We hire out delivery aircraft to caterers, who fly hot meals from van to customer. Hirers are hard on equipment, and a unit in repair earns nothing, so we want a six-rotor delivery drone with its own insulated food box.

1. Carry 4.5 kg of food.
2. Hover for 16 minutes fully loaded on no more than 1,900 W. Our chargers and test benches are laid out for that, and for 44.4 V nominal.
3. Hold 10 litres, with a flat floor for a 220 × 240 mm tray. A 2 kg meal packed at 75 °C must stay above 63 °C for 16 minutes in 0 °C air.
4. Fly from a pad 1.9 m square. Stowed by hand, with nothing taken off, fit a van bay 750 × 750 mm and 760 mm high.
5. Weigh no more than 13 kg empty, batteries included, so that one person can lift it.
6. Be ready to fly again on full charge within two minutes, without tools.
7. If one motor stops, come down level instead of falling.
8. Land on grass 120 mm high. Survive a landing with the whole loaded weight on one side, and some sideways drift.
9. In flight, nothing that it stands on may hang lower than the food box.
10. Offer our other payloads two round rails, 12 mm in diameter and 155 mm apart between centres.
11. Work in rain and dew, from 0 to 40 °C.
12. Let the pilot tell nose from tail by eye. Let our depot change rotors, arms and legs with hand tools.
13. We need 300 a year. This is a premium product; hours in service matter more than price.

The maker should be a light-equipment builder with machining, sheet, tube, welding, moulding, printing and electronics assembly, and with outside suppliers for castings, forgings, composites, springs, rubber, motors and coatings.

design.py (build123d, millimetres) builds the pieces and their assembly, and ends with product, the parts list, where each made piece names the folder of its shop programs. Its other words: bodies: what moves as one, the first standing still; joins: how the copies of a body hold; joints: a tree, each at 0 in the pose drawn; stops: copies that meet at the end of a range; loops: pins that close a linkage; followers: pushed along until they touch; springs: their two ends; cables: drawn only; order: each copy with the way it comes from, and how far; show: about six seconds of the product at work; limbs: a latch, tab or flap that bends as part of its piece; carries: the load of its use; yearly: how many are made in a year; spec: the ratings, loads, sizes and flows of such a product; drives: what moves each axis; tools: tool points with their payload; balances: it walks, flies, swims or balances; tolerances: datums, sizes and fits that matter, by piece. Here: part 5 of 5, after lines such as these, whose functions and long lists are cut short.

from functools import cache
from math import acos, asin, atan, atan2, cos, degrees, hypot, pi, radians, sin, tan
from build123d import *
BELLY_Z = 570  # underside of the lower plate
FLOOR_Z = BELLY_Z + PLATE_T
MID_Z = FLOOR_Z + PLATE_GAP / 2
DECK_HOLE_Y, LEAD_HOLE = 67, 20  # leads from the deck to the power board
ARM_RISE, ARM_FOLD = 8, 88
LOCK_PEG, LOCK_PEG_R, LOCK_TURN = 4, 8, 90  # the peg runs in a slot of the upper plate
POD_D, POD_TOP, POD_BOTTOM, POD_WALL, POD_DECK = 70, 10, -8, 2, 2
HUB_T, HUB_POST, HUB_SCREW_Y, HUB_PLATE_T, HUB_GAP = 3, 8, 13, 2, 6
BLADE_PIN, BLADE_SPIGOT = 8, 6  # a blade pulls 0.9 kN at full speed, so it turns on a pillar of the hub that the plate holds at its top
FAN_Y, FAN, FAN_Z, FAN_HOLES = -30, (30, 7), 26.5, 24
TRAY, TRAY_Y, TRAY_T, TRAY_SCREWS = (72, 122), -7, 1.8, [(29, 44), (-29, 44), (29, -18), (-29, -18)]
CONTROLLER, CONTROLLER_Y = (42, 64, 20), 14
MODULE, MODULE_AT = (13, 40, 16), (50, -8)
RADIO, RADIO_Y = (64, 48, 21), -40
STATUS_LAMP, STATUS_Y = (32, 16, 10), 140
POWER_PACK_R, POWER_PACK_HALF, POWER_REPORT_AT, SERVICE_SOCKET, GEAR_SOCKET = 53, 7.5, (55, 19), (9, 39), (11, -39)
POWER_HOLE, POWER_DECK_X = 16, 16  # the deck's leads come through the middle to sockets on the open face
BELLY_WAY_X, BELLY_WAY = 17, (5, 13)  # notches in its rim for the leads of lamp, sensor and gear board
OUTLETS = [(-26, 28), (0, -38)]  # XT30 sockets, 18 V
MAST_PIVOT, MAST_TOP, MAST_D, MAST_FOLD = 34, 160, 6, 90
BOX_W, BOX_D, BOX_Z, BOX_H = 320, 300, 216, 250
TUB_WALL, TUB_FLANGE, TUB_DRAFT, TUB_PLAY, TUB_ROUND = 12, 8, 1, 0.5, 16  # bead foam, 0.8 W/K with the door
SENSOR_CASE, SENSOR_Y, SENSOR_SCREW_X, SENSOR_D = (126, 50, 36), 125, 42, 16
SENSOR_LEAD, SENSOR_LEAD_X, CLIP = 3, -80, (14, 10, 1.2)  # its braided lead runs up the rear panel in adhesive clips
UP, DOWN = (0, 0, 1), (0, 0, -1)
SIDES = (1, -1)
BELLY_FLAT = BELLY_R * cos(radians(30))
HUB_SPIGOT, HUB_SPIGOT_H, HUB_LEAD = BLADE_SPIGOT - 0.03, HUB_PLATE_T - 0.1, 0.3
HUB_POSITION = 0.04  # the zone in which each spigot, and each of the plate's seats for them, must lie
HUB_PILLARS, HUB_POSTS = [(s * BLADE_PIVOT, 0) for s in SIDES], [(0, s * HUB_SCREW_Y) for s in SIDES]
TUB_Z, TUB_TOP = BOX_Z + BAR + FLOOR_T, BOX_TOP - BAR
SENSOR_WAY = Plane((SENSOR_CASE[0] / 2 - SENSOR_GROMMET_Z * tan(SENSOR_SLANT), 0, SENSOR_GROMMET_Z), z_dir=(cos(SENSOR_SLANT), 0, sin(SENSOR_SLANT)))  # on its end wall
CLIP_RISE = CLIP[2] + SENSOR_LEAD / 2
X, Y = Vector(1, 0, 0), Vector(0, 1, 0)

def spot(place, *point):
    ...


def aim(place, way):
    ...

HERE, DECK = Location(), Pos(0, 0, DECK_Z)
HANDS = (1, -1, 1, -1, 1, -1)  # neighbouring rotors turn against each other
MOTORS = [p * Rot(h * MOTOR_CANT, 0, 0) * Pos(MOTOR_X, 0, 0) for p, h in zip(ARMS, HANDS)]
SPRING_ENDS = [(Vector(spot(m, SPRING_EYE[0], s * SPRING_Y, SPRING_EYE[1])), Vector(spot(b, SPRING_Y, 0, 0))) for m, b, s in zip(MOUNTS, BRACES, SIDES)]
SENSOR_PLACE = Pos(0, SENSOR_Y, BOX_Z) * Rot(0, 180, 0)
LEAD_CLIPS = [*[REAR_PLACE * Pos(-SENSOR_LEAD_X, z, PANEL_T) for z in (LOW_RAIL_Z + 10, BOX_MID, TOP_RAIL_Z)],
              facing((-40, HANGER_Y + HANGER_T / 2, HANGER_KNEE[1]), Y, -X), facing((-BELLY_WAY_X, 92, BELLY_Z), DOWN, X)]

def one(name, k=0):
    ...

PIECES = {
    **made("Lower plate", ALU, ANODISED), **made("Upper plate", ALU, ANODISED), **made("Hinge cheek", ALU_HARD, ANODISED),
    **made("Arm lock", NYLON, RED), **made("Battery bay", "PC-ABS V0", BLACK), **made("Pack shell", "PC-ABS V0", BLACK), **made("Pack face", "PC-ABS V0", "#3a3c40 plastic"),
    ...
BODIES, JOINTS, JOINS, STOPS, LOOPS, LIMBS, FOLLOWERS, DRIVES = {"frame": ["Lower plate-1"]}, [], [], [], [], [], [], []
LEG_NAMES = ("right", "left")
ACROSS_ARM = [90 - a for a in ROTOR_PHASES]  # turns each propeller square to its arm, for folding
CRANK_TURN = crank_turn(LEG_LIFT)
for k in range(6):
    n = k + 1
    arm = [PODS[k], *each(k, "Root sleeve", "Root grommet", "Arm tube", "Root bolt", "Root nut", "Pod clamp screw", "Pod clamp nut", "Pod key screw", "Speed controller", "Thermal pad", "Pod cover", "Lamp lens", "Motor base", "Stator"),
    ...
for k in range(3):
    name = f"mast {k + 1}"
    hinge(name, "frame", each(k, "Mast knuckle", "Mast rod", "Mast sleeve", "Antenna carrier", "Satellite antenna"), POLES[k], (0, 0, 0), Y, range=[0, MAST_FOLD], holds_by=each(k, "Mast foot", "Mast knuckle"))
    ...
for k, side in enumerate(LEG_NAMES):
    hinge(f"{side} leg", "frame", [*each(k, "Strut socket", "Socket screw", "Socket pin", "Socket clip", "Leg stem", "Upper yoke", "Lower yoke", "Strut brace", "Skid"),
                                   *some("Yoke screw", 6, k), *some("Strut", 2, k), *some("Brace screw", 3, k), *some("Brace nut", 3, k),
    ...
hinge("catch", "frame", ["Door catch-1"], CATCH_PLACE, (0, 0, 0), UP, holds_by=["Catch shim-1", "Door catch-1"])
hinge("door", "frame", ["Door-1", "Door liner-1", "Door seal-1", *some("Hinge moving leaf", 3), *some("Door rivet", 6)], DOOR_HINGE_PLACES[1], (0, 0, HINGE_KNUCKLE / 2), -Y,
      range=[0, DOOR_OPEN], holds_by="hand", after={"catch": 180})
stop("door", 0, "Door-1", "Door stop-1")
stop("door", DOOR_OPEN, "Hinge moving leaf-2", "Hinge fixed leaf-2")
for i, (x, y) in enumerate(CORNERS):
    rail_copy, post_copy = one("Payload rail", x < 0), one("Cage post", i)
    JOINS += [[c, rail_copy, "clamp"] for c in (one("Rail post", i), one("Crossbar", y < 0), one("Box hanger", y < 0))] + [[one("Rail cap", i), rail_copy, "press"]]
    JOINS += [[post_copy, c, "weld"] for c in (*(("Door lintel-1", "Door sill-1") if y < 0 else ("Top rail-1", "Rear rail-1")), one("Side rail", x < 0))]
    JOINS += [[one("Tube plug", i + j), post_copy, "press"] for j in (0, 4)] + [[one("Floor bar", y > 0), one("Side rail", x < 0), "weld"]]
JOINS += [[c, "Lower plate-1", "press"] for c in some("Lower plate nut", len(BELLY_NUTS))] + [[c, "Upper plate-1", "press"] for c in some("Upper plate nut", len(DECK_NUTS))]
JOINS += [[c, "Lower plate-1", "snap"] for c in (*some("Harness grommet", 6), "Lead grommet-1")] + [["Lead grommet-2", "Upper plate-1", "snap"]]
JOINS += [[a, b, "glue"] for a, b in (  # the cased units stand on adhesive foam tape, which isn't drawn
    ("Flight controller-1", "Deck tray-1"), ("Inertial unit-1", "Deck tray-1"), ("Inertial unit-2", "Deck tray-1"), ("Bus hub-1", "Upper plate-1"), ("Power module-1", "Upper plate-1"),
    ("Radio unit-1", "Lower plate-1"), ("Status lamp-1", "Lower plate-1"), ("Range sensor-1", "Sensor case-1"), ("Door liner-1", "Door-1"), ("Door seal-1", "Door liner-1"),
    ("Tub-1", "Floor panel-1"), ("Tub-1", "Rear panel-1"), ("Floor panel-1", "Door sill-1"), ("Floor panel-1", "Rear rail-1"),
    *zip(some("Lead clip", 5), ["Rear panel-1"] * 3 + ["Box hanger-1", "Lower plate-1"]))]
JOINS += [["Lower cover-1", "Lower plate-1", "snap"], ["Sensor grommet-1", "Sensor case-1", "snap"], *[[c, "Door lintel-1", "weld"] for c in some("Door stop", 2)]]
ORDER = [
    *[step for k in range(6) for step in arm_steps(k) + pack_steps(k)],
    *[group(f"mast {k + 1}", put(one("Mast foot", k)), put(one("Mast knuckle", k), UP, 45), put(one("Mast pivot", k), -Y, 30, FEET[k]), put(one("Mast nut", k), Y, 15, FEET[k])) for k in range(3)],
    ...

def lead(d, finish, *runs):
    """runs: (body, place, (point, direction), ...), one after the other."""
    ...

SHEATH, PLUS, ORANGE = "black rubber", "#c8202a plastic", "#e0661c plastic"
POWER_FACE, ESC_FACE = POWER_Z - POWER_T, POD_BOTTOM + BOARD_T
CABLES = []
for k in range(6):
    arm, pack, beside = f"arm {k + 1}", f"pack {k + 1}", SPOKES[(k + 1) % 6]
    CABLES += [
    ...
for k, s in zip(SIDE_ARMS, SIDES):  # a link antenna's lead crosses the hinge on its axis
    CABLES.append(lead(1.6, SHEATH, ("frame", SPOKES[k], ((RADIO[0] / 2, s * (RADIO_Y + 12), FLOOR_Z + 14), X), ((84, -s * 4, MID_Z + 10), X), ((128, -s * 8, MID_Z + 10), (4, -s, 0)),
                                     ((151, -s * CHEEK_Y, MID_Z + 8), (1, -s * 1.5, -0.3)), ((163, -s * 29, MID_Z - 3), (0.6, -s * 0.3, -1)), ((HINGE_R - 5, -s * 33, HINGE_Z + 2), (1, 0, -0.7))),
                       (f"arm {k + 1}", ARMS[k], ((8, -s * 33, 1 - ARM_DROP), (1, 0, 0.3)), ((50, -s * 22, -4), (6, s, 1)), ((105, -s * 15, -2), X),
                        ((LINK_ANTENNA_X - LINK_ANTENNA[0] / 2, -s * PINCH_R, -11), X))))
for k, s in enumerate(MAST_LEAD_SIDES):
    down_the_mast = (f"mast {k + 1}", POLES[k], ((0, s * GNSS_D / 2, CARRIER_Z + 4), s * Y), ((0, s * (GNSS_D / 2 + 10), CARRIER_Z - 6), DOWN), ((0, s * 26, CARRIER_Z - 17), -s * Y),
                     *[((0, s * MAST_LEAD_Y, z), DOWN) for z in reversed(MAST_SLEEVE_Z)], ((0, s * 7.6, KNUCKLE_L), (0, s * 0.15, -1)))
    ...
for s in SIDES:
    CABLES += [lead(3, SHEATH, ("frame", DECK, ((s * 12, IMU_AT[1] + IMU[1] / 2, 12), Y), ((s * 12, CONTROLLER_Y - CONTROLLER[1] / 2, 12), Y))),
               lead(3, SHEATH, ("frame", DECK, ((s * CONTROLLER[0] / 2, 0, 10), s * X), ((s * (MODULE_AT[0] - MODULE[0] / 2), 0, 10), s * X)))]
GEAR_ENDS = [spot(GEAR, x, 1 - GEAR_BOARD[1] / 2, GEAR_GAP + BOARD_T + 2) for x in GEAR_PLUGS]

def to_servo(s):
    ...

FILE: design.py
def drip_loop(x, end):
    """Between the plates a lead from the deck sags, so that water drops off it before it climbs to the next grommet."""
    return ((x, DECK_HOLE_Y - 17, FLOOR_Z + 8), -Y), ((x, 32, FLOOR_Z + 16), (0, -1, 1)), ((x, 15, FLOOR_Z + 23), -Y), ((*end, FLOOR_Z + 2), DOWN)


def to_service(s):
    """Through a notch of the lower cover, to a fused socket."""
    z = POWER_FACE - 1.6
    return ((s * BELLY_WAY_X, BELLY_FLAT + 2, z), -Y), ((s * 11, 54, z), (-s * 0.4, -1, 0)), ((s * SERVICE_SOCKET[0], SERVICE_SOCKET[1] + 4, z), -Y)


SENSOR_OUT = SENSOR_PLACE * SENSOR_WAY.location
CABLES += [
    lead(3.5, SHEATH, ("frame", DECK, ((-MODULE_AT[0], MODULE_AT[1] + MODULE[1] / 2, 8), Y), ((-42, 52, 11), (1, 1.5, 0.1)), ((-19, DECK_HOLE_Y, 12), X), ((-4, DECK_HOLE_Y, -2), DOWN)),
         ("frame", HERE, *drip_loop(-4, (-2, 2)), ((POWER_DECK_X - 4, 2, POWER_FACE - 2.4), X))),
    lead(4, SHEATH, ("frame", DECK, ((3, CONTROLLER_Y + CONTROLLER[1] / 2, 16), Y), ((3, DECK_HOLE_Y + 2.5, -3), DOWN)),
         ("frame", HERE, *drip_loop(3, (2, -2)), ((4 - POWER_DECK_X, -2, POWER_FACE - 2.6), -X))),
    lead(2.5, SHEATH, ("frame", DECK, ((0, CONTROLLER_Y + CONTROLLER[1] / 2, 11), Y), ((0, DECK_HOLE_Y - 5, -2), DOWN)),
         ("frame", HERE, ((9, 52, MID_Z), (0.4, -0.6, -1)), ((13, 28, FLOOR_Z + 6), -Y), ((14, RADIO_Y + RADIO[1] / 2, FLOOR_Z + 14), -Y))),
    lead(1.6, SHEATH, ("frame", DECK, ((0, FAN_Y + FAN[0] / 2, FAN_Z + 3), Y), ((0, -5, TRAY_T + CONTROLLER[2]), DOWN))),
    lead(1.8, SHEATH, ("frame", HERE, ((10, STATUS_Y - STATUS_LAMP[1] / 2, BELLY_Z - 4), -Y), *to_service(1))),
    lead(SENSOR_LEAD, SHEATH, ("frame", HERE, ((-18, SENSOR_Y, BOX_Z - 27), -X)), ("frame", SENSOR_OUT, ((0, 0, -8), UP), ((0, 0, 4), UP)),
         ("frame", HERE, ((SENSOR_LEAD_X - 2, 140, BOX_Z - 18), Y)), *[("frame", p, ((0, 0, CLIP_RISE), Y)) for p in LEAD_CLIPS], ("frame", HERE, *to_service(-1))),
    lead(3.5, PLUS, ("frame", HERE, ((*OUTLETS[1], POWER_FACE), DOWN), ((*OUTLETS[1], 540), DOWN), ((25, -44, 524), X), ((77, -44, 523), X), ((102, -39, 521), X), (GEAR_ENDS[0], UP))),
    lead(1.6, ORANGE, ("frame", HERE, ((GEAR_SOCKET[0], GEAR_SOCKET[1] - 4, POWER_FACE - 0.8), -Y), ((12, -55, POWER_FACE - 1), (0.3, -1, 0)), ((BELLY_WAY_X, -BELLY_FLAT - 2, POWER_FACE - 1), -Y),
                       ((32, -85, 558), X), ((80, -62, 540), (2, 1, -1)), ((114, -45, 524), (3, 1, 0)), (GEAR_ENDS[1], UP))),
    lead(2.5, ORANGE, ("frame", HERE, (GEAR_ENDS[2], DOWN), ((120, -48, 516), -X), ((90, -45, 530), (-1, 0.4, 0.3)), *to_servo(1))),
    lead(2.5, ORANGE, ("frame", HERE, (GEAR_ENDS[3], DOWN), ((122, -56, 516), -X), ((50, -84, 550), -X), ((-50, -84, 550), -X), *to_servo(-1)))]

ROTOR_NAMES = [f"rotor {k + 1}" for k in range(6)]


def flight(turns, lift):
    return {**{name: h * 360 * turns for name, h in zip(ROTOR_NAMES, HANDS)}, **{f"{side} crank": lift for side in LEG_NAMES}}


product = {
    "name": "Six-rotor delivery drone with food box",
    "yearly": 300,
    "pieces": PIECES,
    "bodies": BODIES,
    "joins": JOINS,
    "joints": JOINTS,
    "stops": STOPS,
    "loops": LOOPS,
    "limbs": LIMBS,
    "followers": FOLLOWERS,
    "springs": [{"copy": one("Leg spring", k), "from": ["frame", list(a)], "to": [f"{side} leg", list(b)]} for k, (side, (a, b)) in enumerate(zip(LEG_NAMES, SPRING_ENDS))],
    "drives": DRIVES,
    "tolerances": {name: {"features": [{"at": [x, y, z], "d": d, "position": HUB_POSITION} for x, y in HUB_PILLARS]}
                   for name, d, z in (("Propeller hub", HUB_SPIGOT, HUB_T + HUB_GAP + HUB_SPIGOT_H / 2), ("Hub plate", BLADE_SPIGOT, HUB_PLATE_T / 2))},
    "tools": [{"on": "Floor panel-1", "at": [0, 0, TUB_Z + TUB_WALL], "payload_kg": 4.5}],
    "carries": [{"on": ["Floor panel-1"], "newtons": 45}],
    "balances": True,  # it flies
    "cables": CABLES,
    "order": ORDER,
    "show": [
        {"move": flight(3, CRANK_TURN), "seconds": 1.5, "steady": True},
        {"move": flight(6, 0), "seconds": 1.5, "steady": True},
        {"move": {"catch": 180}, "seconds": 0.4},
        {"move": {"door": 110}, "seconds": 0.7},
        {"move": {"door": 0, **{name: h * 360 * 6 + a for name, h, a in zip(ROTOR_NAMES, HANDS, ACROSS_ARM)}}, "seconds": 0.7},
        {"move": {"catch": 0, **{f"lock {k + 1}": LOCK_TURN for k in range(6)}, **{f"blade {k + 1}{c}": s * 84 for k in range(6) for c, s in zip("ab", SIDES)}}, "seconds": 0.6},
        {"move": {**{f"arm {k + 1}": ARM_FOLD for k in range(6)}, **{f"mast {k + 1}": MAST_FOLD for k in range(3)}}, "seconds": 1.2}],
    "spec": {"grams": 11000, "volts": 44.4, "watts": 1900, "run_hours": 0.27,
             "loads": [{"on": "Motor base-1", "newtons": 50, "way": aim(MOTORS[0], UP), "at": spot(MOTORS[0], 0, 0, POD_TOP)}]},  # one rotor's full thrust
}
